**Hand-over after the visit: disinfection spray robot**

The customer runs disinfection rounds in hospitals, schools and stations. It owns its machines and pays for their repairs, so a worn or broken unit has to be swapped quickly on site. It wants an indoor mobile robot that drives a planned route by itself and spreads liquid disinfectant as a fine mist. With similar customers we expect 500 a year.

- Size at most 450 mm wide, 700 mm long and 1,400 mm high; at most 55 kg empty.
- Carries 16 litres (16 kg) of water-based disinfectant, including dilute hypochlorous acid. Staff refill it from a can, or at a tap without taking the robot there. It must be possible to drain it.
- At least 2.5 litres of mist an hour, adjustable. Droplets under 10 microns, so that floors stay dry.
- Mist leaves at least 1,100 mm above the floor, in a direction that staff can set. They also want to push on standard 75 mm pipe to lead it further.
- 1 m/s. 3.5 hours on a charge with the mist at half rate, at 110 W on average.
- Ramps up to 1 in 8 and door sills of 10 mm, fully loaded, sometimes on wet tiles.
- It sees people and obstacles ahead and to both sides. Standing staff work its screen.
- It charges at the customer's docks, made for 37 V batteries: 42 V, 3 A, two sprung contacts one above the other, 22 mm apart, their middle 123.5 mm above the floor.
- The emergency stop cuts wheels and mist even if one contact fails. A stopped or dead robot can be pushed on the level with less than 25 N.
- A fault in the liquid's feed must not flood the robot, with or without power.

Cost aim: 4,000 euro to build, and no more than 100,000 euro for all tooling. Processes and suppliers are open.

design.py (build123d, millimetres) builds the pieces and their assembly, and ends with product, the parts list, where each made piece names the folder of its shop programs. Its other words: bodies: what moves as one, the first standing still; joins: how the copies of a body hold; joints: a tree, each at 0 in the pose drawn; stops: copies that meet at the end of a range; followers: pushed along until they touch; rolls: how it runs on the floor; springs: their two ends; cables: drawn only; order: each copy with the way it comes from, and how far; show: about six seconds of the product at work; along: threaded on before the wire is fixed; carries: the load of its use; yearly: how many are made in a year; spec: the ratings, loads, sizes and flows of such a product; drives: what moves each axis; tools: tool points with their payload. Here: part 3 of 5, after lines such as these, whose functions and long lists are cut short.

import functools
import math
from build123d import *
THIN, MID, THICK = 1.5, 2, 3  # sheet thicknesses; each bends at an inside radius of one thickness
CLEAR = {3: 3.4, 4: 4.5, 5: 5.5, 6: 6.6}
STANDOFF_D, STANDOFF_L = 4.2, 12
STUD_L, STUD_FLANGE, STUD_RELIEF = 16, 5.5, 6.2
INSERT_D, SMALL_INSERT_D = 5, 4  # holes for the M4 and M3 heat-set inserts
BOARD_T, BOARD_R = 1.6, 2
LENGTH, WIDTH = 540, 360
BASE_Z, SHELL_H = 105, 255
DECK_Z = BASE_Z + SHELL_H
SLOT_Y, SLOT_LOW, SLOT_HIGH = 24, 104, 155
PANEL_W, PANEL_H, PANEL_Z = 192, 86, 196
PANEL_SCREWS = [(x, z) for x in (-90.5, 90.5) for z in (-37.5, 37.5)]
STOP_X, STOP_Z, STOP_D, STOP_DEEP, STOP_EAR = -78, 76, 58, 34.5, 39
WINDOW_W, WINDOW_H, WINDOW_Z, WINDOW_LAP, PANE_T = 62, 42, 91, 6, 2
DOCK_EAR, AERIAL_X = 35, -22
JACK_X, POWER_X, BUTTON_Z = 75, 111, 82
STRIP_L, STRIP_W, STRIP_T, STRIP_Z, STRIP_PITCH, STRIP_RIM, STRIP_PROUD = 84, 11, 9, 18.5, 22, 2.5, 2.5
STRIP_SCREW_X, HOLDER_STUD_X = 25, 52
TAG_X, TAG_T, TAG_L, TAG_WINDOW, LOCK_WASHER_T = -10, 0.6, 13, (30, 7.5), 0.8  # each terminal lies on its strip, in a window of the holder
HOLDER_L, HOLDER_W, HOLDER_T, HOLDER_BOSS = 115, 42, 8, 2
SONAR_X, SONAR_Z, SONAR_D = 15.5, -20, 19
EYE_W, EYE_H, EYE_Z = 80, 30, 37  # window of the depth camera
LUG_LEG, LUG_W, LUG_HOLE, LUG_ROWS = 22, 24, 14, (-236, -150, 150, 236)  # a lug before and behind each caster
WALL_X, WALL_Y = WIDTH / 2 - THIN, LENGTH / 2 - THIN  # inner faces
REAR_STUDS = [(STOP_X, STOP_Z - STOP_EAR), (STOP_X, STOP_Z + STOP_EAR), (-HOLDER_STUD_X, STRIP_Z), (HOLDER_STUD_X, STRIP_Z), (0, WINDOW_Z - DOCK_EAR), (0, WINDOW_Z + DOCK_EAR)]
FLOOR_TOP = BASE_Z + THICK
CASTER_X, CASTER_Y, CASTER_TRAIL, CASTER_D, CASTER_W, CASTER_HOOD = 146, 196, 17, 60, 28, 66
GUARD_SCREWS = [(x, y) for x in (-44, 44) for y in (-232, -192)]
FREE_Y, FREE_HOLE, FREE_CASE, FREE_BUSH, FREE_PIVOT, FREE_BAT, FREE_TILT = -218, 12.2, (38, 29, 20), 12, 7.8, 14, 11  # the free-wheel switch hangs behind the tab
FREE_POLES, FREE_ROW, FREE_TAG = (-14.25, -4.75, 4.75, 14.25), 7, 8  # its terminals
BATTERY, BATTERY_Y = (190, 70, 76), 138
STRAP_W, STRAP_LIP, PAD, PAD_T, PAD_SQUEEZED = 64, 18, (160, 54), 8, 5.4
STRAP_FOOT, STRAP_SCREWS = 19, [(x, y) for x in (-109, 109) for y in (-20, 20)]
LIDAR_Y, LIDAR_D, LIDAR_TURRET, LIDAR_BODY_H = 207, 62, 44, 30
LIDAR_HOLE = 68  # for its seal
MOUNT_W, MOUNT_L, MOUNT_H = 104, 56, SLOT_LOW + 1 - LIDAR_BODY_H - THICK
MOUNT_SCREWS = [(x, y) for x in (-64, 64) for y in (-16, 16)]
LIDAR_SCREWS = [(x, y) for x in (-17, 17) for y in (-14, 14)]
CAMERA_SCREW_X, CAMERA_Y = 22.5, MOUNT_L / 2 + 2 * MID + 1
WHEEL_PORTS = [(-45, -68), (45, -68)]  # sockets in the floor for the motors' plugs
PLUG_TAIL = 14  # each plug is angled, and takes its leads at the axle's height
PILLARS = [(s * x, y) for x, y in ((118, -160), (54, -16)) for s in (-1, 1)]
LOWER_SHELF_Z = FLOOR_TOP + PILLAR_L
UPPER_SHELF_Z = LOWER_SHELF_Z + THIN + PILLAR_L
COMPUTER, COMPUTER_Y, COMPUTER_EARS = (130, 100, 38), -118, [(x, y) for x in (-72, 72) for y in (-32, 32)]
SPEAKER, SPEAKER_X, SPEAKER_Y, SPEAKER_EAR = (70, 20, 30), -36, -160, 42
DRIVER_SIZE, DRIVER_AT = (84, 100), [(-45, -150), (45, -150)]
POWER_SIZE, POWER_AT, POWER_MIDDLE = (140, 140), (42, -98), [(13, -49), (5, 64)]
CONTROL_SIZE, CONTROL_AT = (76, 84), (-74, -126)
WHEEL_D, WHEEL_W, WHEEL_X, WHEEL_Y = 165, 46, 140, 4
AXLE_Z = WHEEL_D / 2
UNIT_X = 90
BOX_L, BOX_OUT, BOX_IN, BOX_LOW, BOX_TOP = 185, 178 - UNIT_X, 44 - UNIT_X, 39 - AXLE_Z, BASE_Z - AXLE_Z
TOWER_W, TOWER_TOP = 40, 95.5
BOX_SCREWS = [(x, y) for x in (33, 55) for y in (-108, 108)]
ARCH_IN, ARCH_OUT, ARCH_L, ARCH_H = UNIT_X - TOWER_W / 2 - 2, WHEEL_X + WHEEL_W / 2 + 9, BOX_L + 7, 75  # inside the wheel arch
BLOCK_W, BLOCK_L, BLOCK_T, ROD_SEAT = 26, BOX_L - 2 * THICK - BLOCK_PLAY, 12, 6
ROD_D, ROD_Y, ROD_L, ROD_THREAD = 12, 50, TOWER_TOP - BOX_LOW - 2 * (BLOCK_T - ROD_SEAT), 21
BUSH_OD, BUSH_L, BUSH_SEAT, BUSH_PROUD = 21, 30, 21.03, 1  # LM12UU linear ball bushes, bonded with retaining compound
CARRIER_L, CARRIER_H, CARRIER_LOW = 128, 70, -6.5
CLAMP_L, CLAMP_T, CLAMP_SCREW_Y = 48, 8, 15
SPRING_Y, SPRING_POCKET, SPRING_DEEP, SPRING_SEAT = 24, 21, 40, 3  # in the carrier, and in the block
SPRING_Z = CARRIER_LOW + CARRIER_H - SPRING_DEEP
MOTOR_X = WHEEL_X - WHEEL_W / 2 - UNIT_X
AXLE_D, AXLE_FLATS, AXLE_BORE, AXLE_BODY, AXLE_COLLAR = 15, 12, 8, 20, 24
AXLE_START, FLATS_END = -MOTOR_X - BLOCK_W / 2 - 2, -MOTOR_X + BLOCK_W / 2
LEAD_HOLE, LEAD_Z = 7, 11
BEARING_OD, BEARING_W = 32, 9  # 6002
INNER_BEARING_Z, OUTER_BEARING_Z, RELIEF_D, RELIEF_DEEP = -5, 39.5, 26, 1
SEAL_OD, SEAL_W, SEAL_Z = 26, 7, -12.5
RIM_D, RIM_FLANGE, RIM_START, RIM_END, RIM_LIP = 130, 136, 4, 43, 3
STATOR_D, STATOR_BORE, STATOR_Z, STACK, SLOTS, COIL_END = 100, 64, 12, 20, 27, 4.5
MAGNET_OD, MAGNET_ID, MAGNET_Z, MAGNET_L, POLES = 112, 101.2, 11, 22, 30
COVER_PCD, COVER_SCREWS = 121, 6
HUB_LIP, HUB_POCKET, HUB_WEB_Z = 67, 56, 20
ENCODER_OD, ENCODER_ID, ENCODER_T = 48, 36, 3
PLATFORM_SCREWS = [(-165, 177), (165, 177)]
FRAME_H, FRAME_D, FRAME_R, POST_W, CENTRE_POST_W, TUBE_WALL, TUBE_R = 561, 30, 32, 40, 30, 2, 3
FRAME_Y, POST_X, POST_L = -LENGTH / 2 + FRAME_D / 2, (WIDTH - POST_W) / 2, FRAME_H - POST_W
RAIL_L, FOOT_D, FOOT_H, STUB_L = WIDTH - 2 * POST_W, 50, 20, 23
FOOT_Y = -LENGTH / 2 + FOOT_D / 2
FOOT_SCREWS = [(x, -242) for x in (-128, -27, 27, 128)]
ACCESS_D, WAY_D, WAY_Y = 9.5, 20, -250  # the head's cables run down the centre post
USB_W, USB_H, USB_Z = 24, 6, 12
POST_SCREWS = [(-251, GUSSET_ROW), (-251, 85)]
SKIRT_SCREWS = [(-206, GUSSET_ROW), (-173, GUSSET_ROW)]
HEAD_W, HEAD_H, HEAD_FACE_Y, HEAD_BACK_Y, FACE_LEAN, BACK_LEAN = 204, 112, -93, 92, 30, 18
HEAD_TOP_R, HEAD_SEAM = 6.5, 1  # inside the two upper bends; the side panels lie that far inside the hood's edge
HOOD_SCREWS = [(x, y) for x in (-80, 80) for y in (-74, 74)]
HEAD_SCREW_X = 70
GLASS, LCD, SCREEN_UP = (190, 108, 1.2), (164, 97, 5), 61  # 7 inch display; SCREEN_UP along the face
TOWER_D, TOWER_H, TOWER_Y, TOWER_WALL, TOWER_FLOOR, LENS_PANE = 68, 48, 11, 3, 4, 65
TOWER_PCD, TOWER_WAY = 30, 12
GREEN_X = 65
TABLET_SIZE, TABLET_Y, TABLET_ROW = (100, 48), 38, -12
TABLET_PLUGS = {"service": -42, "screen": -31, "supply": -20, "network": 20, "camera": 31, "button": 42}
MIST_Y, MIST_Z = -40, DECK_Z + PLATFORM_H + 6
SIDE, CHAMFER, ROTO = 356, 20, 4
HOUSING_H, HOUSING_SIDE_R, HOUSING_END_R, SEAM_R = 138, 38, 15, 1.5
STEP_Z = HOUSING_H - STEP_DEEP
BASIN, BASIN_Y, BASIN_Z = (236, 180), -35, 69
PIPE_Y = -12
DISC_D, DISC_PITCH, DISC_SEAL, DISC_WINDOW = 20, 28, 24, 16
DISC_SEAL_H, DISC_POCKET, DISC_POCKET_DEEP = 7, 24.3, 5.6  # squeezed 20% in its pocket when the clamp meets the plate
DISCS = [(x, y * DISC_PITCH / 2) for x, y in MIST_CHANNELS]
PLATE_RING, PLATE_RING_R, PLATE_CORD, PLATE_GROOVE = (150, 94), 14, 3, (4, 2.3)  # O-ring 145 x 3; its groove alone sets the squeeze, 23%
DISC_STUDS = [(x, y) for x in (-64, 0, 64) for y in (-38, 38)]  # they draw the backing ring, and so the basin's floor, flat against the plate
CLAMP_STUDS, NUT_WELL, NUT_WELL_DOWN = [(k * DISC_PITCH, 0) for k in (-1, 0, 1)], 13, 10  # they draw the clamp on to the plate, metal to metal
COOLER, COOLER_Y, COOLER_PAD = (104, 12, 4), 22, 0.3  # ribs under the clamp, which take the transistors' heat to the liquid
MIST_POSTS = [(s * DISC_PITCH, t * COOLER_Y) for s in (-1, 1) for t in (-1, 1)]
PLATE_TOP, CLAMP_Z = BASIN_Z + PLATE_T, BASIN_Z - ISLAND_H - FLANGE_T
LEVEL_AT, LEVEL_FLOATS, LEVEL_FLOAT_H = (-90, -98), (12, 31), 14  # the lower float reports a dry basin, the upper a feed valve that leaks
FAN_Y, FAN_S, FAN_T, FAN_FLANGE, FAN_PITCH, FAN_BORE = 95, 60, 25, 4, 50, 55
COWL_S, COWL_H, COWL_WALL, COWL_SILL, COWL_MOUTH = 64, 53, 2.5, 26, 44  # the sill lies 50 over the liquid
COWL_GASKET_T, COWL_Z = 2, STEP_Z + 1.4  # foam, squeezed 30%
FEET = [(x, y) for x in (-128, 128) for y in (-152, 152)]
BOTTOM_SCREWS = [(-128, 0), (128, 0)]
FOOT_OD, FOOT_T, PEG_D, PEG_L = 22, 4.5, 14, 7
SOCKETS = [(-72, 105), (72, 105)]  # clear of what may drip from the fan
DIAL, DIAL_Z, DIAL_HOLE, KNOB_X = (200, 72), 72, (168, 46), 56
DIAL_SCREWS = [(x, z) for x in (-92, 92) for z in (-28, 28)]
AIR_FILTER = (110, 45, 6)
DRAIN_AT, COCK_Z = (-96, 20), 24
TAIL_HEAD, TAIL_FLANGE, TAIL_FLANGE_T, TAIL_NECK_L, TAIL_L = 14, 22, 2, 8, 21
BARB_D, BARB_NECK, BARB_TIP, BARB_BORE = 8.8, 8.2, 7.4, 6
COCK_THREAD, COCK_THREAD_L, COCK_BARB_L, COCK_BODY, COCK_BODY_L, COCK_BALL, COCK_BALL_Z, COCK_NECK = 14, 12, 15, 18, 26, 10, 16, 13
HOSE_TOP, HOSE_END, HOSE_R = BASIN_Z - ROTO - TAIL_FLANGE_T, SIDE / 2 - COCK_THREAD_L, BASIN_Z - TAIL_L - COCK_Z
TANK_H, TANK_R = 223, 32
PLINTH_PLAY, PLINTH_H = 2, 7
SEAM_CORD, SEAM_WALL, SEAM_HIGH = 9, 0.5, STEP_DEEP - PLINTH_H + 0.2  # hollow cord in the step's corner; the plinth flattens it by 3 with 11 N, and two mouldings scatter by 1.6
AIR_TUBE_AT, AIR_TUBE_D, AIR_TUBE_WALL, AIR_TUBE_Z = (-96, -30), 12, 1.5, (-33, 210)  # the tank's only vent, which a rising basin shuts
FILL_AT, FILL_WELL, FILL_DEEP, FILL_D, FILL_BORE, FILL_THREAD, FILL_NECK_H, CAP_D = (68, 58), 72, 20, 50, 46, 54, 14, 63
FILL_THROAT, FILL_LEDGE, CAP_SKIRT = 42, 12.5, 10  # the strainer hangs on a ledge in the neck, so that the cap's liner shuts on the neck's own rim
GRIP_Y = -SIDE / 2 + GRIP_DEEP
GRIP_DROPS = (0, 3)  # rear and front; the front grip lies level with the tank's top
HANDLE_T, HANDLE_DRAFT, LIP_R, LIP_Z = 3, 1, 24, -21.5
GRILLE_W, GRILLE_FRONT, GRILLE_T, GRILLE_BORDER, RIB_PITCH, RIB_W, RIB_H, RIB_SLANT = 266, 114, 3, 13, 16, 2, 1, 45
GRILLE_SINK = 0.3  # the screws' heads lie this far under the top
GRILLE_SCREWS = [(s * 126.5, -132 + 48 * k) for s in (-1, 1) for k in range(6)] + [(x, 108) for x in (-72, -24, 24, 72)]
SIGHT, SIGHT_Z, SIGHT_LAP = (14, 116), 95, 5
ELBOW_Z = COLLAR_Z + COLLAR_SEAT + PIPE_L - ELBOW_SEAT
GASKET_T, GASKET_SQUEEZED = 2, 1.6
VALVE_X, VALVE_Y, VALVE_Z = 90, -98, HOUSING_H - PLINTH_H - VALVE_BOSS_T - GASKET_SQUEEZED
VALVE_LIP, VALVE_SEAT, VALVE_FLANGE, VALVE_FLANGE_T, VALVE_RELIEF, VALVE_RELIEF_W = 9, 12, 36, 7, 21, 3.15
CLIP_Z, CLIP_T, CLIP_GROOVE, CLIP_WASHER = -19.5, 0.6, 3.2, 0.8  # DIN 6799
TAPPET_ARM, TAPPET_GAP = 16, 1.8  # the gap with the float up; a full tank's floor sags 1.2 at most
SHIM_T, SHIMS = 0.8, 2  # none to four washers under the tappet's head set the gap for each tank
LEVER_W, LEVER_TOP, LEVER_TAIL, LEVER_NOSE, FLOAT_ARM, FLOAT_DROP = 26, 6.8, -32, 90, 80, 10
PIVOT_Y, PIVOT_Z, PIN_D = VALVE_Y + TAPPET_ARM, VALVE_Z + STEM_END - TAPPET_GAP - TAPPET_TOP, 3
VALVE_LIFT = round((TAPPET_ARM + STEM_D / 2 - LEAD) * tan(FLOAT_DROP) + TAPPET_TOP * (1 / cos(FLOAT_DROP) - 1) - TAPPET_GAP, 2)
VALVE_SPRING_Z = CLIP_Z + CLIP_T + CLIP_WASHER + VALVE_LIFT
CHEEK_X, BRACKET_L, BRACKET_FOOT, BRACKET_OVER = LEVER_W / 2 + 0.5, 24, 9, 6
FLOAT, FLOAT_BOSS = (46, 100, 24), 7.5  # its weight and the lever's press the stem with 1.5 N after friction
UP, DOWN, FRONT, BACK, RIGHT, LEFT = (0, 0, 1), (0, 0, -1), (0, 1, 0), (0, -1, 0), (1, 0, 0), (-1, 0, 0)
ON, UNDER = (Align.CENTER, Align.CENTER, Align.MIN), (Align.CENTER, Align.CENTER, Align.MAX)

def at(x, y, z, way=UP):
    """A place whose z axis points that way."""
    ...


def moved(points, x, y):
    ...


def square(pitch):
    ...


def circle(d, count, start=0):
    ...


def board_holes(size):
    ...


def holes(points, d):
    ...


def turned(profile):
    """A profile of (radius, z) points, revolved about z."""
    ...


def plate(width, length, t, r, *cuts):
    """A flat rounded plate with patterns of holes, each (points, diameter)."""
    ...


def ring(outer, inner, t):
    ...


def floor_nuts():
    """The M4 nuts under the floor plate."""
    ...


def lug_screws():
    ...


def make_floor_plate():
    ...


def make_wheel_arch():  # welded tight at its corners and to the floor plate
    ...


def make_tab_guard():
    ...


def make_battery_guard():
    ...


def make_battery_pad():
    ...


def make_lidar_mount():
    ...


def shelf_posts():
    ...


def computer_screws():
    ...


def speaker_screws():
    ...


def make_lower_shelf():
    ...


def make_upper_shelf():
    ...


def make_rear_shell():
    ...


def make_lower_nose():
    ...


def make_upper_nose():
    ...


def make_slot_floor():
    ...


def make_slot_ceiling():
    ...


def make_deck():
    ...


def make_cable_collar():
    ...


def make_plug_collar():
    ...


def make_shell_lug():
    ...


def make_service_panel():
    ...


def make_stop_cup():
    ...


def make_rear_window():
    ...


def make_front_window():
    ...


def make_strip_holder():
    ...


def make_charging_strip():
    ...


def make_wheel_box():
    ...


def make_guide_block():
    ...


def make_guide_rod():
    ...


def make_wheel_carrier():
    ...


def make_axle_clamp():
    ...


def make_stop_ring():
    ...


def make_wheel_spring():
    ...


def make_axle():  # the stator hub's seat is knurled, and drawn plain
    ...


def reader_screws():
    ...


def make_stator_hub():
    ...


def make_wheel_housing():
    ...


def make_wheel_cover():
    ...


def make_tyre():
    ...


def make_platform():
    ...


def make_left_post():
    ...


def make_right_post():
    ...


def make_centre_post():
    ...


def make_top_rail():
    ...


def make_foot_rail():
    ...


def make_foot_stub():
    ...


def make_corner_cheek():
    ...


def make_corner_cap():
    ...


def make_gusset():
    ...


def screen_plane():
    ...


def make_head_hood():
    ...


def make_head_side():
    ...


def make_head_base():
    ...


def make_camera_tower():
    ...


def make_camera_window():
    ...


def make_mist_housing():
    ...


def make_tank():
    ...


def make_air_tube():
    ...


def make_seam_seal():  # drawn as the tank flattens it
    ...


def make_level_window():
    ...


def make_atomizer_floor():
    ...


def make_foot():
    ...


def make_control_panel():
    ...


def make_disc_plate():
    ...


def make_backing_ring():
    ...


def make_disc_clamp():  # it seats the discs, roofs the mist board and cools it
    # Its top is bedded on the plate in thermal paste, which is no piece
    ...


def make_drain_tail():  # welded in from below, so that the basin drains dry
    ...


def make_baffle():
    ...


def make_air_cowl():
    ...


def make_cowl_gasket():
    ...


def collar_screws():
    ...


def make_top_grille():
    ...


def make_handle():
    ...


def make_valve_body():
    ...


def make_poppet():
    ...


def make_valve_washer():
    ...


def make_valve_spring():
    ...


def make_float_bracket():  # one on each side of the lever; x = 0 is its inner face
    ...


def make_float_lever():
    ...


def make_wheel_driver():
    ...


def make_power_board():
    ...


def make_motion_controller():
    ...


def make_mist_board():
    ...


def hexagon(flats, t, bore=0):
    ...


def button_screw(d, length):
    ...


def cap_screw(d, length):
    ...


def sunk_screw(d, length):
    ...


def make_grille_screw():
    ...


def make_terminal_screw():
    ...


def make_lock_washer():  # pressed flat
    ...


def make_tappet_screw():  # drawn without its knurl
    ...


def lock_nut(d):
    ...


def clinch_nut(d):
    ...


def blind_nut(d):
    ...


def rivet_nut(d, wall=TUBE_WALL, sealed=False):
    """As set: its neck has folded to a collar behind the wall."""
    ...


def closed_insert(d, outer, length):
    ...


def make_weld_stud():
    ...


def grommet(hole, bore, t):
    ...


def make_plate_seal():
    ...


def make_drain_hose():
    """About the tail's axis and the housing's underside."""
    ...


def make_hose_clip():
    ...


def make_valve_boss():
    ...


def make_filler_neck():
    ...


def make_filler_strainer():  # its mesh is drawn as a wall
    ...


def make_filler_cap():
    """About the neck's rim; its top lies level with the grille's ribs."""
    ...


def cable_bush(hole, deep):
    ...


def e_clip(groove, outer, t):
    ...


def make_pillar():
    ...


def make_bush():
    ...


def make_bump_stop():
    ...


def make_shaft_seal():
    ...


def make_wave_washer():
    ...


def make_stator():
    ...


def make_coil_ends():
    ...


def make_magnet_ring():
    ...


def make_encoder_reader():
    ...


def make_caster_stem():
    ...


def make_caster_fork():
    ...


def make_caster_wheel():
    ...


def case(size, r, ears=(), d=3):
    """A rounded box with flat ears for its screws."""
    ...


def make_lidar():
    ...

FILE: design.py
def make_depth_camera():
    with BuildPart() as part:
        with BuildSketch():
            SlotOverall(90, 25)
        extrude(amount=25)
        with Locations(*[(x, 0, 25) for x in (-25, 0, 25)]):
            Hole(4.5, 1)
        extrude(holes([(-CAMERA_SCREW_X, 0), (CAMERA_SCREW_X, 0)], 3), amount=6, mode=Mode.SUBTRACT)
    return part.part


def make_computer():
    with BuildPart() as part:
        add(case(COMPUTER, 4, COMPUTER_EARS))
        with Locations((0, 0, COMPUTER[2])), GridLocations(8, 0, 15, 1):  # cooling fins
            Box(5, COMPUTER[1], 8, align=UNDER, mode=Mode.SUBTRACT)
    return part.part


def make_loudspeaker():
    with BuildPart() as part:
        add(case(SPEAKER, 2, [(-SPEAKER_EAR, 0), (SPEAKER_EAR, 0)]))
        with BuildSketch(Plane.XZ.offset(SPEAKER[1] / 2)):
            with Locations((0, SPEAKER[2] / 2)):
                SlotOverall(SPEAKER[0] - 14, SPEAKER[2] - 8)
        extrude(amount=-3, taper=45, mode=Mode.SUBTRACT)
    return part.part


def make_docking_receiver():
    ears = [(0, -DOCK_EAR), (0, DOCK_EAR)]
    with BuildPart() as part:
        add(plate(24, 2 * DOCK_EAR + 12, 5, 5, (ears, CLEAR[4])))
        Box(24, WINDOW_H + 6, 16, align=ON)
        Box(24, WINDOW_H + 2 * WINDOW_LAP + 1, PANE_T + 0.3, align=ON, mode=Mode.SUBTRACT)
        extrude(holes(ears, STUD_RELIEF), amount=1.2, mode=Mode.SUBTRACT)
    return part.part


def make_sonar():
    r = SONAR_D / 2
    return turned([(0, 0.5), (5.5, 0.5), (5.5, -1), (6.5, -1), (7, 2), (10.5, 2), (11.5, 0), (r, 0), (r, -THIN), (r + 0.5, -THIN - 0.1), (r - 0.5, -8), (r - 0.5, -18), (0, -18)])


def panel_switch(d, head, rise, deep, button):
    """A flush button or socket: head on the panel at z = 0, threaded barrel and terminals behind it."""
    with BuildPart() as part:
        add(turned([(0, rise), (button / 2 - 0.3, rise), (button / 2, rise - 0.5), (button / 2 + 0.3, rise), (head / 2 - 0.8, rise), (head / 2, rise - 0.8), (head / 2, 0),
                    (d / 2, 0), (d / 2, -12), (d / 2 - 1, -12), (d / 2 - 1, -deep), (0, -deep)]))
        with Locations((-3, 0, -deep), (3, 0, -deep)):
            Box(0.5, 2.8, 6, align=UNDER)
    return part.part


def make_charging_socket():
    with BuildPart() as part:
        add(panel_switch(12, 14, 2, 14, 9))
        with Locations((0, 0, 2)):
            Hole(6.3 / 2, 10)
        with Locations((0, 0, -8)):
            Cylinder(1.25, 8, align=ON)
    return part.part


def make_stop_switch():
    with BuildPart() as part:
        add(turned([(6.7, 5), (9, 5), (10, 4), (10, 0), (8, 0), (8, -10), (0, -10), (0, 0), (6.7, 0)]))
        with Locations((0, 0, -10)):
            Box(11, 11, 18, align=UNDER)
        with Locations((0, 0, -28)), GridLocations(6, 6, 2, 2):
            Box(0.5, 2.8, 6, align=UNDER)
    return part.part


def make_stop_head():
    with BuildPart() as part:
        with Locations((0, 0, 27)):
            Cylinder(14.5, 14, align=UNDER)
        fillet(part.edges().group_by(Axis.Z)[-1], 2.5)
        with Locations((0, 0, 4)):
            Cylinder(6.6, 10, align=ON)
    return part.part


def make_ring_terminal():
    with BuildPart() as part:
        add(ring(6.5, 3.2, TAG_T))
        with Locations((TAG_L - 5.5, 0, 0)):
            Box(9, 3.5, TAG_T, align=ON)
        with Locations((TAG_L - 3, 0, 0)):
            Box(6, 3.5, 3.5, align=ON)
    return part.part


def make_free_wheel_switch():
    """Its case lies under z = 0, and its bush rises through the panel."""
    with BuildPart() as part:
        Box(*FREE_CASE, align=UNDER)
        Cylinder(6, FREE_BUSH, align=ON)
        with Locations((0, 0, FREE_BUSH)):
            Hole(4.35, FREE_BUSH - FREE_PIVOT + 4.8)
        with Locations(*[(x, y, -FREE_CASE[2]) for x in FREE_POLES for y in (-FREE_ROW, FREE_ROW)]):
            Box(6.3, 0.8, FREE_TAG, align=UNDER)
    return part.part


def make_free_wheel_lever():
    with BuildPart() as part:
        Sphere(4.3)
        Cone(2, 3, FREE_BAT, align=ON)
        with Locations((0, 0, FREE_BAT)):
            Sphere(3.05)
    return part.part


def make_drain_cock():
    """Its flange lies on z = 0; the stem stands along -y."""
    def barb(root, way):
        return [(BARB_NECK / 2, root), (BARB_NECK / 2, root + way * TAIL_NECK_L), (BARB_D / 2, root + way * TAIL_NECK_L), (BARB_TIP / 2, root + way * COCK_BARB_L), (BARB_BORE / 2, root + way * COCK_BARB_L)]
    thread, body = COCK_THREAD / 2, COCK_BODY / 2
    with BuildPart() as part:
        with Locations(at(0, 0, COCK_BALL_Z, BACK)):
            Cylinder(4.5, COCK_NECK, align=ON)
        add(hexagon(COCK_BODY + 1, 4))
        add(turned([*barb(-COCK_THREAD_L, -1)[::-1], (thread, -COCK_THREAD_L), (thread, 0), (body, 0), (body, COCK_BODY_L), *barb(COCK_BODY_L, 1)]))
        Hole(BARB_BORE / 2)
        with Locations(at(0, 0, COCK_BALL_Z, BACK)):
            Sphere(COCK_BALL / 2 + 0.1, mode=Mode.SUBTRACT)
            Cylinder(2.1, COCK_NECK, align=ON, mode=Mode.SUBTRACT)
    return part.part


def make_cock_handle():
    """About its ball; bore and handle lie along x."""
    with BuildPart() as part:
        Sphere(COCK_BALL / 2)
        Cylinder(2, COCK_NECK + 1, align=ON)
        with Locations(at(0, 0, 0, RIGHT)):
            Cylinder(BARB_BORE / 2, COCK_BALL + 1, mode=Mode.SUBTRACT)
        with BuildSketch(Plane.XY.offset(COCK_NECK + 0.2)):
            Circle(4.5)
            SlotOverall(22, 5)
        extrude(amount=8)
    return part.part


def make_touch_screen():
    with BuildPart() as part:
        add(plate(*GLASS, 6))
        Box(*LCD, align=UNDER)
    return part.part


def make_screen_computer():
    with BuildPart() as part:
        add(plate(*TABLET_SIZE, BOARD_T, 2, (board_holes(TABLET_SIZE), 3.2)))
        with Locations((0, 4, 0)):  # heat sink
            Box(30, 30, 10, align=ON)
        with Locations(*[(x, TABLET_ROW, 0) for x in TABLET_PLUGS.values()]):  # sockets
            Box(9, 6, 8, align=ON)
    return part.part


def make_ceiling_camera():
    with BuildPart() as part:
        Cylinder(20, 20, align=ON)
        Cylinder(9, TOWER_H - TOWER_FLOOR - PANE_T - 3, align=ON)
        extrude(holes(circle(TOWER_PCD, 3), 3), amount=7, mode=Mode.SUBTRACT)
    return part.part


def make_service_socket():
    with BuildPart() as part:
        add(plate(USB_W + 3, USB_H + 2, 1, 1.5))
        add(Pos(0, 0, -9) * plate(USB_W, USB_H, 9, 2))
        with Locations((0, 0, -TUBE_WALL - 0.05)):  # barbs behind the wall
            Box(USB_W + 1.2, 2, 1.5, align=UNDER)
        with Locations((0, 0, 1)):
            Box(12.5, 4.4, 8, align=UNDER, mode=Mode.SUBTRACT)
    return part.part


def make_disc_seal():
    r, high = DISC_SEAL / 2, DISC_SEAL_H
    low, top = high / 2 - 0.6, high / 2 + 0.6
    return turned([(r - 3.5, 0), (r, 0), (r, high), (r - 3.5, high), (r - 3.5, top), (DISC_D / 2, top), (DISC_D / 2, low), (r - 3.5, low)])

def make_piezo_disc():
    with BuildPart() as part:
        Cylinder(DISC_D / 2, 1.2)
    return part.part


def make_fan_frame():
    with BuildPart() as part:
        with Locations((0, 0, 0), (0, 0, FAN_T - FAN_FLANGE)):
            add(plate(FAN_S, FAN_S, FAN_FLANGE, 4, (square(FAN_PITCH), 4.3)))
        Cylinder(FAN_S / 2 - 0.2, FAN_T, align=ON)
        Cylinder(FAN_S / 2 - 1.5, FAN_T, align=ON, mode=Mode.SUBTRACT)
        Cylinder(15.5, 3, align=ON)
        with PolarLocations(22, 3, 90):
            Box(15, 3.8, 3, align=ON)
        Cylinder(1.5, 14, align=ON)
    return part.part


def make_fan_rotor():
    with BuildPart() as part:
        with PolarLocations(21, 7), Locations(Location((0, 0, 14), (50, 0, 0))):
            Box(16, 22, 1)
        Cylinder(FAN_S / 2 - 2.3, FAN_T, align=ON, mode=Mode.INTERSECT)
        with Locations((0, 0, 3.3)):
            Cylinder(15.5, FAN_T - 4, align=ON)
        Cylinder(1.55, 14.3, align=ON, mode=Mode.SUBTRACT)
    return part.part


def make_level_switch():
    floats = [point for z in LEVEL_FLOATS for point in ((4, z), (10, z), (10, z + LEVEL_FLOAT_H), (4, z + LEVEL_FLOAT_H))]
    top = floats[-1][1] + 5
    return turned([(0, -14), (4, -14), (4, 0), (8, 0), (8, 4), (4, 4), *floats, (4, top), (6, top), (6, top + 2), (0, top + 2)])


def make_gx_socket():
    return turned([(0, -7.5), (8, -7.5), (8, -2.5), (9.5, -2.5), (9.5, 0), (8, 0), (8, 11.5), (6.6, 11.5), (6.6, 3), (0, 3)])


def make_gx_plug():
    return turned([(0, 3), (6.5, 3), (6.5, 11.5), (8, 11.5), (8, 5.5), (9.3, 5.5), (9.3, 15), (7.5, 16), (7.5, 32), (5, 36), (5, 40), (0, 40)])


def make_wheel_plug():
    """About its socket's flange; its tail stands along -y."""
    with BuildPart() as part:
        add(turned([(0, 3), (6.5, 3), (6.5, 11.5), (8, 11.5), (8, 6.5), (9.3, 6.5), (9.3, 15), (7.5, 16), (7.5, 33), (0, 33)]))
        with Locations(at(0, 0, FLOOR_TOP - AXLE_Z, BACK)):
            Cylinder(6, PLUG_TAIL, align=ON)
    return part.part


def make_potentiometer():
    with BuildPart() as part:
        add(turned([(0, -8.5), (8.25, -8.5), (8.25, 0), (3.5, 0), (3.5, 7), (3.05, 7), (3.05, 0), (0, 0)]))
        with Locations((0, -11, -2)):
            Box(14, 12, 1.2)
    return part.part


def make_knob():
    with BuildPart() as part:
        with Locations((0, 0, 7.5)):
            Cone(13, 11.5, 14, align=ON)
        with PolarLocations(13.4, 12):
            Cylinder(1.8, 22, align=ON, mode=Mode.SUBTRACT)
        Cylinder(3, 17, align=ON, mode=Mode.SUBTRACT)
    return part.part


def make_potentiometer_shaft():
    return turned([(0, 0.1), (3, 0.1), (3, 16.5), (2.5, 17), (0, 17)])


def make_float():
    with BuildPart() as part:
        with Locations((0, 0, FLOAT_BOSS)):
            Box(*FLOAT, align=ON)
        fillet(part.edges(), 6)
        Cylinder(7, FLOAT_BOSS, align=ON)
        Cylinder(2, 8, align=ON, mode=Mode.SUBTRACT)
    return part.part


def make_pivot_pin():
    r, grip = PIN_D / 2, 2 * (CHEEK_X + THIN) + 0.3
    return turned([(0, 1.2), (2.5, 1.2), (2.5, 0), (r, 0), (r, -grip), (1.15, -grip), (1.15, -grip - 0.65), (r, -grip - 0.65), (r, -grip - 2), (0, -grip - 2)])


# ======== Assembly

SIDES, WAYS = ("left", "right"), (LEFT, RIGHT)
UNITS = [Location((-UNIT_X, WHEEL_Y, AXLE_Z), (0, 0, 180)), Location((UNIT_X, WHEEL_Y, AXLE_Z))]
MOTORS = [unit * at(MOTOR_X, 0, 0, RIGHT) for unit in UNITS]
CASTERS = {f"{end} {side}": Location((s * CASTER_X, t * CASTER_Y, BASE_Z), (0, 0, 90 + 90 * t)) for end, t in (("rear", -1), ("front", 1)) for side, s in zip(SIDES, (-1, 1))}
CASTER_AXLE = at(0, CASTER_TRAIL, CASTER_D / 2 - BASE_Z, RIGHT)
RODS, SPRING_ROWS, BLOCK_SCREW_Z = (-ROD_Y, ROD_Y), (-SPRING_Y, SPRING_Y), (BOX_LOW + BLOCK_T / 2, TOWER_TOP - BLOCK_T / 2)
DRIVER_POSTS = [post for place in DRIVER_AT for post in moved(board_holes(DRIVER_SIZE), *place)]
TABLET_POSTS = moved(board_holes(TABLET_SIZE), 0, TABLET_Y)
DRIVER_Z, COMPUTER_Z, BOARD_Z = BASE_Z + STANDOFF_L, LOWER_SHELF_Z + THIN, UPPER_SHELF_Z + STANDOFF_L
CORNERS = [at(s * RAIL_L / 2, FRAME_Y, DECK_Z + POST_L, BACK) * Rot(0, 0, 45 - 45 * s) for s in (-1, 1)]
RAIL_Z = DECK_Z + FRAME_H - POST_W / 2
HEAD = at(0, FRAME_Y, DECK_Z + FRAME_H)
ATOMIZER = at(0, MIST_Y, MIST_Z)
TANK = ATOMIZER * at(0, 0, HOUSING_H)
SIGNAL_PORT, SUPPLY_PORT = (ATOMIZER * at(x, y, 0, DOWN) for x, y in SOCKETS)
WELL_AT = ATOMIZER * at(0, PIPE_Y, 0)
MIST_BOARD = WELL_AT * at(0, 0, CLAMP_Z - COOLER[2] - COOLER_PAD, DOWN)
COCK = ATOMIZER * at(DRAIN_AT[0], SIDE / 2, COCK_Z, FRONT) * Rot(0, 0, -90)  # its handle stands away from the control panel
COCK_STEM = COCK * at(0, 0, COCK_BALL_Z, BACK)
FREE_WHEEL = at(0, FREE_Y, FLOOR_TOP, DOWN)
GRILLE = TANK * at(0, 0, TANK_H)
COLLAR_NUTS = [GRILLE * at(x, PIPE_Y + y, GRILLE_T, DOWN) for x, y in collar_screws()]
FILLER = TANK * at(*FILL_AT, TANK_H - FILL_DEEP)
VALVE = ATOMIZER * at(VALVE_X, VALVE_Y, VALVE_Z)
PIVOT = ATOMIZER * at(VALVE_X, PIVOT_Y, PIVOT_Z)
POPPET, LEVER = VALVE * at(0, 0, VALVE_LIFT), PIVOT * Rot(-FLOAT_DROP, 0, 0)
PIN_HEAD = PIVOT * at(CHEEK_X + THIN, 0, 0, RIGHT)
FAN = ATOMIZER * at(0, FAN_Y, STEP_Z - ROTO, DOWN)  # its outlet face lies under the step
FAN_SCREWS, DISC_Z = moved(square(FAN_PITCH), 0, FAN_Y), BASIN_Z - DISC_POCKET_DEEP / 2
KNOB = ATOMIZER * at(KNOB_X, SIDE / 2, DIAL_Z, FRONT)
HANDLES = [TANK * Rot(0, 0, 180 * k) * Location((0, GRIP_Y, TANK_H + GRILLE_T - drop), (HANDLE_DRAFT, 0, 0)) * at(0, 0, -GRILLE_T) for k, drop in enumerate(GRIP_DROPS)]  # their drafted backs lie flat on the tank
NOZZLE = at(0, MIST_Y + PIPE_Y, ELBOW_Z)


def outside(x, z, proud=0):
    """A place on the rear wall that looks out."""
    return at(x, -LENGTH / 2 - proud, BASE_Z + z, BACK)


def inside(x, z, deep=0):
    """A place behind the rear wall that looks in."""
    return at(x, deep - WALL_Y, BASE_Z + z, FRONT)


HOLDER = outside(0, STRIP_Z, -THIN)
STRIP_ROWS, STRIP_BACK = (-STRIP_PITCH / 2, STRIP_PITCH / 2), HOLDER_BOSS + STRIP_PROUD - STRIP_T
TAGS = [HOLDER * at(TAG_X, y, STRIP_BACK, DOWN) for y in STRIP_ROWS]
STOP = outside(STOP_X, STOP_Z, -THIN - STOP_DEEP)


def copies(piece, places):
    return [place * piece for place in places]


if __name__ == "__main__":
    standoff, nut_m4, nut_m12, nut_m16 = ring(STANDOFF_D, 3, STANDOFF_L), lock_nut(4), hexagon(14, 2.5, 12), hexagon(19, 3, 16)
    m3x6, m4x6, m4x8, m6x12 = button_screw(3, 6), button_screw(4, 6), button_screw(4, 8), button_screw(6, 12)
    washer, sealed_insert, grille_screw = ring(9, 4.3, SHIM_T), closed_insert(3, SMALL_INSERT_D, 6), make_grille_screw()
    stud, insert = make_weld_stud(), turned([(2, 0), (INSERT_D / 2, 0), (INSERT_D / 2, -ROTO), (2, -ROTO)])
    assembly = Compound(children=[
        at(0, 0, BASE_Z) * make_floor_plate(),  # Floor plate-1
        *copies(make_wheel_arch(), [at(s * (ARCH_IN + ARCH_OUT) / 2, WHEEL_Y, FLOOR_TOP) for s in (-1, 1)]),  # Wheel arch
        *copies(make_gx_socket(), [at(x, y, FLOOR_TOP, DOWN) for x, y in WHEEL_PORTS]),  # Wheel socket
        *copies(nut_m16, [at(x, y, BASE_Z, DOWN) for x, y in WHEEL_PORTS]),  # Wheel socket nut
        *copies(make_wheel_plug(), [at(x, y, FLOOR_TOP, DOWN) for x, y in WHEEL_PORTS]),  # Wheel plug
        *copies(clinch_nut(4), [at(x, y, BASE_Z, DOWN) for x, y in floor_nuts()]),  # Floor nut
        *copies(clinch_nut(4), [at(x, y, FLOOR_TOP) for x, y in GUARD_SCREWS]),  # Guard nut
        *copies(clinch_nut(6), [unit * at(x, y, BOX_TOP + THICK) for unit in UNITS for x, y in BOX_SCREWS]),  # Box nut
        at(0, 0, BASE_Z) * make_tab_guard(),  # Tab guard-1
        *copies(m4x8, [at(x, y, BASE_Z - THIN, DOWN) for x, y in GUARD_SCREWS]),  # Guard screw
        FREE_WHEEL * make_free_wheel_switch(),  # Free-wheel switch-1
        FREE_WHEEL * Location((0, 0, FREE_PIVOT), (-FREE_TILT, 0, 0)) * make_free_wheel_lever(),  # Free-wheel lever-1
        FREE_WHEEL * at(0, 0, THICK + THIN) * nut_m12,  # Free-wheel switch nut-1

        *copies(make_caster_stem(), CASTERS.values()),  # Caster stem
        *copies(make_caster_fork(), CASTERS.values()),  # Caster fork
        *copies(make_caster_wheel(), [caster * CASTER_AXLE for caster in CASTERS.values()]),  # Caster wheel
        *copies(clinch_nut(10), [caster * at(0, 0, THICK) for caster in CASTERS.values()]),  # Caster nut

        *copies(make_wheel_box(), UNITS),  # Wheel box
        *copies(m6x12, [unit * at(x, y, BOX_TOP - THICK, DOWN) for unit in UNITS for x, y in BOX_SCREWS]),  # Box screw
        *copies(make_guide_block(), [unit * place for unit in UNITS for place in (at(0, 0, BOX_LOW), at(0, 0, TOWER_TOP, DOWN))]),  # Guide block
        *copies(button_screw(5, 12), [unit * at(0, s * BOX_L / 2, z, (0, s, 0)) for unit in UNITS for s in (-1, 1) for z in BLOCK_SCREW_Z]),  # Block screw
        *copies(make_guide_rod(), [unit * at(0, y, BOX_LOW + BLOCK_T - ROD_SEAT) for unit in UNITS for y in RODS]),  # Guide rod
        *copies(sunk_screw(6, 25), [unit * at(0, y, z, way) for unit in UNITS for z, way in ((BOX_LOW, DOWN), (TOWER_TOP, UP)) for y in RODS]),  # Rod screw
        *copies(make_stop_ring(), [unit * at(0, y, BOX_LOW + BLOCK_T) for unit in UNITS for y in RODS]),  # Stop ring
        *copies(make_bump_stop(), [unit * at(0, 0, TOWER_TOP - BLOCK_T, DOWN) for unit in UNITS]),  # Bump stop
        *copies(make_wheel_spring(), [unit * at(0, y, SPRING_Z) for unit in UNITS for y in SPRING_ROWS]),  # Wheel spring
        *copies(make_wheel_carrier(), [unit * at(0, 0, CARRIER_LOW) for unit in UNITS]),  # Wheel carrier
        *copies(make_bush(), [unit * at(0, y, z, way) for unit in UNITS for z, way in ((CARRIER_LOW - BUSH_PROUD, UP), (CARRIER_LOW + CARRIER_H + BUSH_PROUD, DOWN)) for y in RODS]),  # Guide bush
        *copies(make_axle_clamp(), [unit * at(0, 0, -AXLE_D / 2, DOWN) for unit in UNITS]),  # Axle clamp
        *copies(sunk_screw(5, 20), [unit * at(0, s * CLAMP_SCREW_Y, -AXLE_D / 2 - CLAMP_T, DOWN) for unit in UNITS for s in (-1, 1)]),  # Clamp screw

        *copies(make_axle(), MOTORS),  # Axle
        *copies(cable_bush(LEAD_HOLE, (AXLE_BODY - AXLE_BORE) / 2), [motor * at(s * AXLE_BODY / 2, 0, LEAD_Z, (s, 0, 0)) for motor in MOTORS for s in (-1, 1)]),  # Lead bush
        *copies(cable_bush(AXLE_BORE, 4), [motor * at(0, 0, AXLE_START, DOWN) for motor in MOTORS]),  # Axle bush
        *copies(make_stator_hub(), MOTORS),  # Stator hub
        *copies(make_stator(), [motor * at(0, 0, STATOR_Z) for motor in MOTORS]),  # Stator
        *copies(make_coil_ends(), [motor * at(0, 0, z) for motor in MOTORS for z in (STATOR_Z - COIL_END, STATOR_Z + STACK)]),  # Stator winding
        *copies(make_encoder_reader(), [motor * at(0, 0, HUB_WEB_Z) for motor in MOTORS]),  # Encoder reader
        *copies(button_screw(3, 8), [motor * at(x, y, HUB_WEB_Z - 2, DOWN) for motor in MOTORS for x, y in reader_screws()]),  # Reader screw
        *copies(ring(20.4, AXLE_D, BEARING_W), [motor * at(0, 0, z) for motor in MOTORS for z in (INNER_BEARING_Z, OUTER_BEARING_Z)]),  # Bearing inner ring
        *copies(ring(BEARING_OD, 20.8, BEARING_W), [motor * at(0, 0, z) for motor in MOTORS for z in (INNER_BEARING_Z, OUTER_BEARING_Z)]),  # Bearing outer ring
        *copies(make_wave_washer(), [motor * at(0, 0, INNER_BEARING_Z + BEARING_W) for motor in MOTORS]),  # Wave washer
        *copies(make_wheel_housing(), MOTORS),  # Wheel housing
        *copies(make_magnet_ring(), [motor * at(0, 0, MAGNET_Z) for motor in MOTORS]),  # Magnet rotor
        *copies(make_tyre(), MOTORS),  # Tyre
        *copies(make_wheel_cover(), MOTORS),  # Wheel cover
        *copies(ring(ENCODER_OD, ENCODER_ID, ENCODER_T), [motor * at(0, 0, RIM_START) for motor in MOTORS]),  # Encoder ring
        *copies(make_shaft_seal(), [motor * at(0, 0, SEAL_Z) for motor in MOTORS]),  # Shaft seal
        *copies(button_screw(4, 12), [motor * at(x, y, 0, DOWN) for motor in MOTORS for x, y in circle(COVER_PCD, COVER_SCREWS)]),  # Cover screw

        at(0, BATTERY_Y, FLOOR_TOP) * case(BATTERY, 5),  # Battery-1
        at(0, BATTERY_Y, FLOOR_TOP + BATTERY[2] - (PAD_T - PAD_SQUEEZED) / 2) * make_battery_pad(),  # Battery pad-1
        at(0, BATTERY_Y, FLOOR_TOP) * make_battery_guard(),  # Battery guard-1
        *copies(m4x8, [at(x, BATTERY_Y + y, FLOOR_TOP + THIN) for x, y in STRAP_SCREWS]),  # Battery screw
        at(0, LIDAR_Y, FLOOR_TOP) * make_lidar_mount(),  # Lidar mount-1
        *copies(m4x8, [at(x, LIDAR_Y + y, FLOOR_TOP + MID) for x, y in MOUNT_SCREWS]),  # Mount screw
        at(0, LIDAR_Y, FLOOR_TOP + MOUNT_H) * make_lidar(),  # Lidar-1
        *copies(m3x6, [at(x, LIDAR_Y + y, FLOOR_TOP + MOUNT_H - MID, DOWN) for x, y in LIDAR_SCREWS]),  # Lidar screw
        at(0, LIDAR_Y + CAMERA_Y, BASE_Z + EYE_Z, FRONT) * make_depth_camera(),  # Depth camera-1
        *copies(m3x6, [at(s * CAMERA_SCREW_X, LIDAR_Y + CAMERA_Y - MID, BASE_Z + EYE_Z, BACK) for s in (-1, 1)]),  # Depth camera screw
        *copies(standoff, [at(x, y, BASE_Z) for x, y in DRIVER_POSTS]),  # Driver standoff
        *copies(make_wheel_driver(), [at(x, y, DRIVER_Z) for x, y in DRIVER_AT]),  # Wheel driver
        *copies(m3x6, [at(x, y, DRIVER_Z + BOARD_T) for x, y in DRIVER_POSTS]),  # Driver screw
        *copies(make_pillar(), [at(x, y, z) for z in (FLOOR_TOP, LOWER_SHELF_Z + THIN) for x, y in PILLARS]),  # Shelf pillar
        at(0, 0, LOWER_SHELF_Z) * make_lower_shelf(),  # Lower shelf-1
        *copies(clinch_nut(3), [at(x, y, LOWER_SHELF_Z, DOWN) for x, y in computer_screws()] + [at(x, y, UPPER_SHELF_Z + THIN) for x, y in speaker_screws()]),  # Shelf nut
        at(0, COMPUTER_Y, COMPUTER_Z) * make_computer(),  # Navigation computer-1
        *copies(m3x6, [at(x, y, COMPUTER_Z + 2) for x, y in computer_screws()]),  # Computer screw
        at(0, 0, UPPER_SHELF_Z) * make_upper_shelf(),  # Upper shelf-1
        *copies(m4x8, [at(x, y, UPPER_SHELF_Z + THIN) for x, y in PILLARS]),  # Shelf screw
        *copies(standoff, [at(x, y, UPPER_SHELF_Z) for x, y in shelf_posts()]),  # Shelf standoff
        at(*POWER_AT, BOARD_Z) * make_power_board(),  # Power board-1
        at(*CONTROL_AT, BOARD_Z) * make_motion_controller(),  # Motion controller-1
        *copies(m3x6, [at(x, y, BOARD_Z + BOARD_T) for x, y in shelf_posts()]),  # Board screw
        Location((SPEAKER_X, SPEAKER_Y, UPPER_SHELF_Z), (0, 180, 0)) * make_loudspeaker(),  # Loudspeaker-1
        *copies(m3x6, [at(x, y, UPPER_SHELF_Z - 2, DOWN) for x, y in speaker_screws()]),  # Loudspeaker screw

        at(0, 0, BASE_Z) * make_rear_shell(),  # Rear shell-1
        at(0, 0, BASE_Z) * make_lower_nose(),  # Lower nose-1
        at(0, 0, BASE_Z + SLOT_HIGH) * make_upper_nose(),  # Upper nose-1
        at(0, 0, BASE_Z + SLOT_LOW) * make_slot_floor(),  # Slot floor-1
        at(0, 0, BASE_Z + SLOT_HIGH) * make_slot_ceiling(),  # Slot ceiling-1
        at(0, LIDAR_Y, BASE_Z + SLOT_LOW) * grommet(LIDAR_HOLE, LIDAR_D - 1, THIN),  # Lidar seal-1
        at(0, 0, DECK_Z - MID) * make_deck(),  # Deck-1
        *copies(blind_nut(5), [at(x, y, DECK_Z - MID, DOWN) for x, y in FOOT_SCREWS]),  # Frame nut
        *copies(blind_nut(4), [at(x, y, DECK_Z - MID, DOWN) for x, y in PLATFORM_SCREWS]),  # Platform nut
        at(0, WAY_Y, DECK_Z - MID) * make_cable_collar(),  # Cable collar-1
        *copies(make_plug_collar(), [at(x, MIST_Y + y, DECK_Z - MID) for x, y in SOCKETS]),  # Plug collar
        *copies(make_shell_lug(), [Location((s * WALL_X, y, FLOOR_TOP), (0, 0, 90 + 90 * s)) for y in LUG_ROWS for s in (-1, 1)]),  # Shell lug
        *copies(clinch_nut(5), [at(x, y, FLOOR_TOP + MID) for x, y in lug_screws()]),  # Lug nut
        *copies(button_screw(5, 10), [at(x, y, BASE_Z, DOWN) for x, y in lug_screws()]),  # Shell screw
        *copies(stud, [inside(x, z) for x, z in REAR_STUDS]),  # Shell stud
        *copies(nut_m4, [inside(x, z, deep) for (x, z), deep in zip(REAR_STUDS, (3, 3, HOLDER_T, HOLDER_T, 5, 5))]),  # Stud nut
        *copies(clinch_nut(3), [inside(x, PANEL_Z + z) for x, z in PANEL_SCREWS]),  # Panel nut
        outside(0, PANEL_Z) * make_service_panel(),  # Service panel-1
        *copies(button_screw(3, 5), [outside(x, PANEL_Z + z, THIN) for x, z in PANEL_SCREWS]),  # Panel screw
        inside(STOP_X, STOP_Z) * make_stop_cup(),  # Stop cup-1
        STOP * make_stop_switch(),  # Stop switch-1
        STOP * make_stop_head(),  # Stop head-1
        inside(STOP_X, STOP_Z, STOP_DEEP + 2.5) * nut_m16,  # Stop switch nut-1
        inside(0, WINDOW_Z) * make_rear_window(),  # Rear window-1
        inside(0, WINDOW_Z) * make_docking_receiver(),  # Docking receiver-1
        inside(AERIAL_X, WINDOW_Z, PANE_T) * plate(14, 36, 0.5, 1),  # Wi-Fi aerial-1
        at(0, WALL_Y, BASE_Z + EYE_Z, BACK) * make_front_window(),  # Front window-1
        outside(JACK_X, BUTTON_Z) * make_charging_socket(),  # Charging socket-1
        inside(JACK_X, BUTTON_Z) * nut_m12,  # Charging socket nut-1
        outside(POWER_X, BUTTON_Z) * panel_switch(22, 25, 2, 30, 18),  # Power button-1
        inside(POWER_X, BUTTON_Z) * hexagon(25, 3, 22),  # Power button nut-1
        HOLDER * make_strip_holder(),  # Strip holder-1
        *copies(make_charging_strip(), [HOLDER * at(0, y, STRIP_BACK) for y in STRIP_ROWS]),  # Charging strip
        *copies(button_screw(3, 8), [HOLDER * at(s * STRIP_SCREW_X, y, -HOLDER_T, DOWN) for y in STRIP_ROWS for s in (-1, 1)]),  # Strip screw
        *copies(make_ring_terminal(), TAGS),  # Ring terminal
        *copies(make_lock_washer(), [tag * at(0, 0, TAG_T) for tag in TAGS]),  # Terminal washer
        *copies(make_terminal_screw(), [tag * at(0, 0, TAG_T + LOCK_WASHER_T) for tag in TAGS]),  # Terminal screw
        *copies(make_sonar(), [outside(s * SONAR_X, SONAR_Z) for s in (-1, 1)]),  # Ultrasonic sensor

        at(-POST_X, FRAME_Y, DECK_Z) * make_left_post(),  # Left post-1
        at(POST_X, FRAME_Y, DECK_Z) * make_right_post(),  # Right post-1
        at(0, FRAME_Y, DECK_Z + FOOT_H) * make_centre_post(),  # Centre post-1
        at(0, FRAME_Y, RAIL_Z) * make_top_rail(),  # Top rail-1
        at(0, FOOT_Y, DECK_Z + FOOT_H / 2) * make_foot_rail(),  # Foot rail-1
        *copies(make_foot_stub(), [at(s * POST_X, FRAME_Y + FRAME_D / 2, DECK_Z + FOOT_H / 2, FRONT) for s in (-1, 1)]),  # Foot stub
        *copies(make_corner_cheek(), [corner * at(0, 0, s * (FRAME_D - MID) / 2) for corner in CORNERS for s in (-1, 1)]),  # Corner cheek
        *copies(make_corner_cap(), CORNERS),  # Corner cap
        *copies(cap_screw(5, 10), [at(x, y, DECK_Z + TUBE_WALL) for x, y in FOOT_SCREWS]),  # Frame screw
        at(0, -LENGTH / 2, RAIL_Z + USB_Z, BACK) * make_service_socket(),  # Service socket-1
        at(0, 0, DECK_Z) * make_platform(),  # Platform-1
        *copies(m4x8, [at(x, y, DECK_Z + MID) for x, y in PLATFORM_SCREWS]),  # Platform screw
        *copies(make_gusset(), [at(x, FRAME_Y, DECK_Z, RIGHT) for x in (-WIDTH / 2 - MID, WIDTH / 2)]),  # Gusset
        *copies(clinch_nut(3), [at(s * (WIDTH / 2 - MID), y, DECK_Z + z, (-s, 0, 0)) for s in (-1, 1) for y, z in SKIRT_SCREWS]),  # Skirt nut
        *copies(m3x6, [at(s * (WIDTH / 2 + MID), y, DECK_Z + z, (s, 0, 0)) for s in (-1, 1) for y, z in SKIRT_SCREWS]),  # Gusset screw
        *copies(rivet_nut(3), [at(s * WIDTH / 2, y, DECK_Z + z, (s, 0, 0)) for s in (-1, 1) for y, z in POST_SCREWS]),  # Post nut
        *copies(button_screw(3, 10), [at(s * (WIDTH / 2 + MID), y, DECK_Z + z, (s, 0, 0)) for s in (-1, 1) for y, z in POST_SCREWS]),  # Post screw

        HEAD * make_head_base(),  # Head base-1
        *copies(rivet_nut(4), [HEAD * at(s * HEAD_SCREW_X, 0, 0) for s in (-1, 1)]),  # Rail nut
        *copies(button_screw(4, 12), [HEAD * at(s * HEAD_SCREW_X, 0, MID) for s in (-1, 1)]),  # Head screw
        HEAD * at(0, 0, MID) * grommet(WAY_D, 15, MID + TUBE_WALL),  # Head grommet-1
        *copies(standoff, [HEAD * at(x, y, 0) for x, y in TABLET_POSTS]),  # Head standoff
        HEAD * at(0, TABLET_Y, STANDOFF_L) * make_screen_computer(),  # Screen computer-1
        *copies(m3x6, [HEAD * at(x, y, STANDOFF_L + BOARD_T) for x, y in TABLET_POSTS]),  # Screen computer screw
        HEAD * make_head_hood(),  # Head hood-1
        *copies(make_head_side(), [HEAD * at(s * ((HEAD_W - THIN) / 2 - HEAD_SEAM), 0, 0, RIGHT) for s in (-1, 1)]),  # Head side
        *copies(clinch_nut(3), [HEAD * at(x, y, MID + THIN) for x, y in HOOD_SCREWS]),  # Hood nut
        *copies(m3x6, [HEAD * at(x, y, 0, DOWN) for x, y in HOOD_SCREWS]),  # Hood screw
        HEAD * Location(screen_plane()) * make_touch_screen(),  # Touch screen-1
        HEAD * at(0, TOWER_Y, HEAD_H) * make_camera_tower(),  # Camera tower-1
        HEAD * at(0, TOWER_Y, HEAD_H + TOWER_FLOOR) * make_ceiling_camera(),  # Ceiling camera-1
        *copies(button_screw(3, 10), [HEAD * at(x, TOWER_Y + y, HEAD_H - THIN, DOWN) for x, y in circle(TOWER_PCD, 3)]),  # Tower screw
        HEAD * at(0, TOWER_Y, HEAD_H + TOWER_H - PANE_T - 0.5) * make_camera_window(),  # Camera window-1
        HEAD * at(GREEN_X, TOWER_Y, HEAD_H) * panel_switch(16, 22, 2, 20, 16),  # Start button-1
        HEAD * at(GREEN_X, TOWER_Y, HEAD_H - THIN, DOWN) * nut_m16,  # Start button nut-1

        ATOMIZER * make_mist_housing(),  # Mist housing-1
        ATOMIZER * at(0, 0, -THIN) * make_atomizer_floor(),  # Atomizer floor-1
        *copies(insert, [ATOMIZER * at(x, y, 0, DOWN) for x, y in FEET + BOTTOM_SCREWS]),  # Floor insert
        *copies(m4x6, [ATOMIZER * at(x, y, -THIN, DOWN) for x, y in BOTTOM_SCREWS]),  # Floor screw
        *copies(make_foot(), [ATOMIZER * at(x, y, -THIN - FOOT_T) for x, y in FEET]),  # Foot
        *copies(button_screw(4, 12), [ATOMIZER * at(x, y, -THIN - FOOT_T, DOWN) for x, y in FEET]),  # Foot screw
        SIGNAL_PORT * make_gx_socket(),  # Signal socket-1
        SUPPLY_PORT * make_gx_socket(),  # Supply socket-1
        *copies(nut_m16, [ATOMIZER * at(x, y, -THIN, DOWN) for x, y in SOCKETS]),  # Atomizer socket nut
        SIGNAL_PORT * make_gx_plug(),  # Signal plug-1
        SUPPLY_PORT * make_gx_plug(),  # Supply plug-1
        ATOMIZER * at(0, SIDE / 2, DIAL_Z, FRONT) * make_control_panel(),  # Control panel-1
        *copies(insert, [ATOMIZER * at(x, SIDE / 2, DIAL_Z + z, FRONT) for x, z in DIAL_SCREWS]),  # Control panel insert
        *copies(m4x6, [ATOMIZER * at(x, SIDE / 2 + THIN, DIAL_Z + z, FRONT) for x, z in DIAL_SCREWS]),  # Control panel screw
        ATOMIZER * at(-KNOB_X / 2, SIDE / 2, DIAL_Z, BACK) * plate(*AIR_FILTER, 8),  # Air filter-1
        KNOB * make_potentiometer(),  # Rate potentiometer-1
        KNOB * at(0, 0, THIN) * hexagon(10, 2, 7),  # Potentiometer nut-1
        KNOB * make_potentiometer_shaft(),  # Potentiometer shaft-1
        KNOB * make_knob(),  # Rate knob-1
        WELL_AT * at(0, 0, BASIN_Z) * make_disc_plate(),  # Disc plate-1
        WELL_AT * at(0, 0, PLATE_TOP) * make_baffle(),  # Baffle-1

        *copies(stud, [WELL_AT * at(x, y, BASIN_Z, DOWN) for x, y in DISC_STUDS + CLAMP_STUDS]),  # Disc plate stud
        WELL_AT * at(0, 0, BASIN_Z + PLATE_GROOVE[1] / 2) * make_plate_seal(),  # Plate seal-1
        WELL_AT * at(0, 0, BASIN_Z - ROTO - THICK) * make_backing_ring(),  # Backing ring-1
        *copies(nut_m4, [WELL_AT * at(x, y, BASIN_Z - ROTO - THICK, DOWN) for x, y in DISC_STUDS]),  # Backing nut
        *copies(make_disc_seal(), [WELL_AT * at(x, y, DISC_Z - DISC_SEAL_H / 2) for x, y in DISCS]),  # Disc seal
        *copies(make_piezo_disc(), [WELL_AT * at(x, y, DISC_Z) for x, y in DISCS]),  # Piezo disc
        WELL_AT * at(0, 0, CLAMP_Z) * make_disc_clamp(),  # Disc clamp-1
        *copies(nut_m4, [WELL_AT * at(x, y, BASIN_Z - NUT_WELL_DOWN, DOWN) for x, y in CLAMP_STUDS]),  # Disc clamp nut
        *copies(plate(*COOLER[:2], COOLER_PAD, 1, ([(-DISC_PITCH, 0), (DISC_PITCH, 0)], CLEAR[3])), [MIST_BOARD * at(0, s * COOLER_Y, -COOLER_PAD) for s in (-1, 1)]),  # Thermal pad
        MIST_BOARD * make_mist_board(),  # Mist board-1
        *copies(button_screw(3, 8), [MIST_BOARD * at(x, y, BOARD_T) for x, y in MIST_POSTS]),  # Mist board screw
        ATOMIZER * at(*LEVEL_AT, BASIN_Z) * make_level_switch(),  # Level switch-1
        ATOMIZER * at(*LEVEL_AT, BASIN_Z - ROTO, DOWN) * hexagon(13, 4, 8),  # Level switch nut-1
        ATOMIZER * at(*DRAIN_AT, BASIN_Z) * make_drain_tail(),  # Drain tail-1
        ATOMIZER * at(*DRAIN_AT, 0) * make_drain_hose(),  # Drain hose-1
        *copies(make_hose_clip(), [ATOMIZER * at(*DRAIN_AT, HOSE_TOP - 1, DOWN), ATOMIZER * at(DRAIN_AT[0], HOSE_END - 1, COCK_Z, BACK)]),  # Hose clip
        COCK * make_drain_cock(),  # Drain cock-1
        COCK_STEM * make_cock_handle(),  # Cock handle-1
        COCK * at(0, 0, -ROTO, DOWN) * hexagon(17, 4, COCK_THREAD),  # Cock nut-1
        ATOMIZER * at(0, 0, STEP_Z + SEAM_HIGH / 2) * make_seam_seal(),  # Seam seal-1
        FAN * make_fan_frame(),  # Fan frame-1
        FAN * make_fan_rotor(),  # Fan rotor-1
        ATOMIZER * at(0, FAN_Y, STEP_Z) * make_cowl_gasket(),  # Cowl gasket-1
        ATOMIZER * at(0, FAN_Y, COWL_Z) * make_air_cowl(),  # Air cowl-1
        *copies(washer, [ATOMIZER * at(x, y, COWL_Z + COWL_WALL) for x, y in FAN_SCREWS]),  # Fan screw washer
        *copies(button_screw(4, 40), [ATOMIZER * at(x, y, COWL_Z + COWL_WALL + 0.8) for x, y in FAN_SCREWS]),  # Fan screw
        *copies(nut_m4, [ATOMIZER * at(x, y, STEP_Z - ROTO - FAN_T, DOWN) for x, y in FAN_SCREWS]),  # Fan nut
        *copies(make_float_bracket(), [ATOMIZER * Location((VALVE_X + s * CHEEK_X, PIVOT_Y, PLATE_TOP), (0, 0, 90 - 90 * s)) for s in (-1, 1)]),  # Float bracket
        LEVER * make_float_lever(),  # Float lever-1
        LEVER * at(0, FLOAT_ARM, LEVER_TOP) * make_float(),  # Float-1
        LEVER * at(0, FLOAT_ARM, LEVER_TOP - THIN, DOWN) * m4x8,  # Float screw-1
        *copies(washer, [LEVER * at(0, -TAPPET_ARM, LEVER_TOP + k * SHIM_T) for k in range(SHIMS)]),  # Tappet shim
        LEVER * at(0, -TAPPET_ARM, LEVER_TOP + SHIMS * SHIM_T) * make_tappet_screw(),  # Tappet screw-1
        LEVER * at(0, -TAPPET_ARM, LEVER_TOP - THIN, DOWN) * nut_m4,  # Tappet nut-1
        PIN_HEAD * make_pivot_pin(),  # Pivot pin-1
        PIN_HEAD * at(0, 0, -LEVER_W - 2 * THIN - 1.925) * e_clip(2.3, 6, 0.6),  # Pivot clip-1

        TANK * make_tank(),  # Tank-1
        TANK * at(0, SIDE / 2, SIGHT_Z, FRONT) * make_level_window(),  # Level window-1
        FILLER * make_filler_neck(),  # Filler neck-1
        FILLER * at(0, 0, FILL_LEDGE) * make_filler_strainer(),  # Filler strainer-1
        FILLER * at(0, 0, FILL_NECK_H) * make_filler_cap(),  # Filler cap-1
        TANK * at(VALVE_X, VALVE_Y, -PLINTH_H) * make_valve_boss(),  # Valve boss-1
        TANK * at(*AIR_TUBE_AT, AIR_TUBE_Z[0]) * make_air_tube(),  # Air tube-1
        VALVE * at(0, 0, (GASKET_SQUEEZED - GASKET_T) / 2) * ring(VALVE_FLANGE - 2, VALVE_RELIEF, GASKET_T),  # Valve gasket-1
        VALVE * make_valve_body(),  # Valve body-1
        POPPET * make_poppet(),  # Poppet-1
        POPPET * at(0, 0, VALVE_SEAT) * make_valve_washer(),  # Valve washer-1
        VALVE * at(0, 0, VALVE_SPRING_Z) * make_valve_spring(),  # Valve spring-1
        POPPET * at(0, 0, CLIP_Z + CLIP_T) * ring(9, 4.3, CLIP_WASHER),  # Spring seat-1
        POPPET * at(0, 0, CLIP_Z) * e_clip(CLIP_GROOVE, 7, CLIP_T),  # Valve clip-1
        GRILLE * make_top_grille(),  # Top grille-1
        *copies(sealed_insert, [GRILLE * at(x, y, 0) for x, y in GRILLE_SCREWS]),  # Grille insert
        *copies(grille_screw, [GRILLE * at(x, y, GRILLE_T - GRILLE_SINK) for x, y in GRILLE_SCREWS]),  # Grille screw
        HANDLES[0] * make_handle(),  # Handle-1
        HANDLES[1] * make_handle(),  # Front handle-1
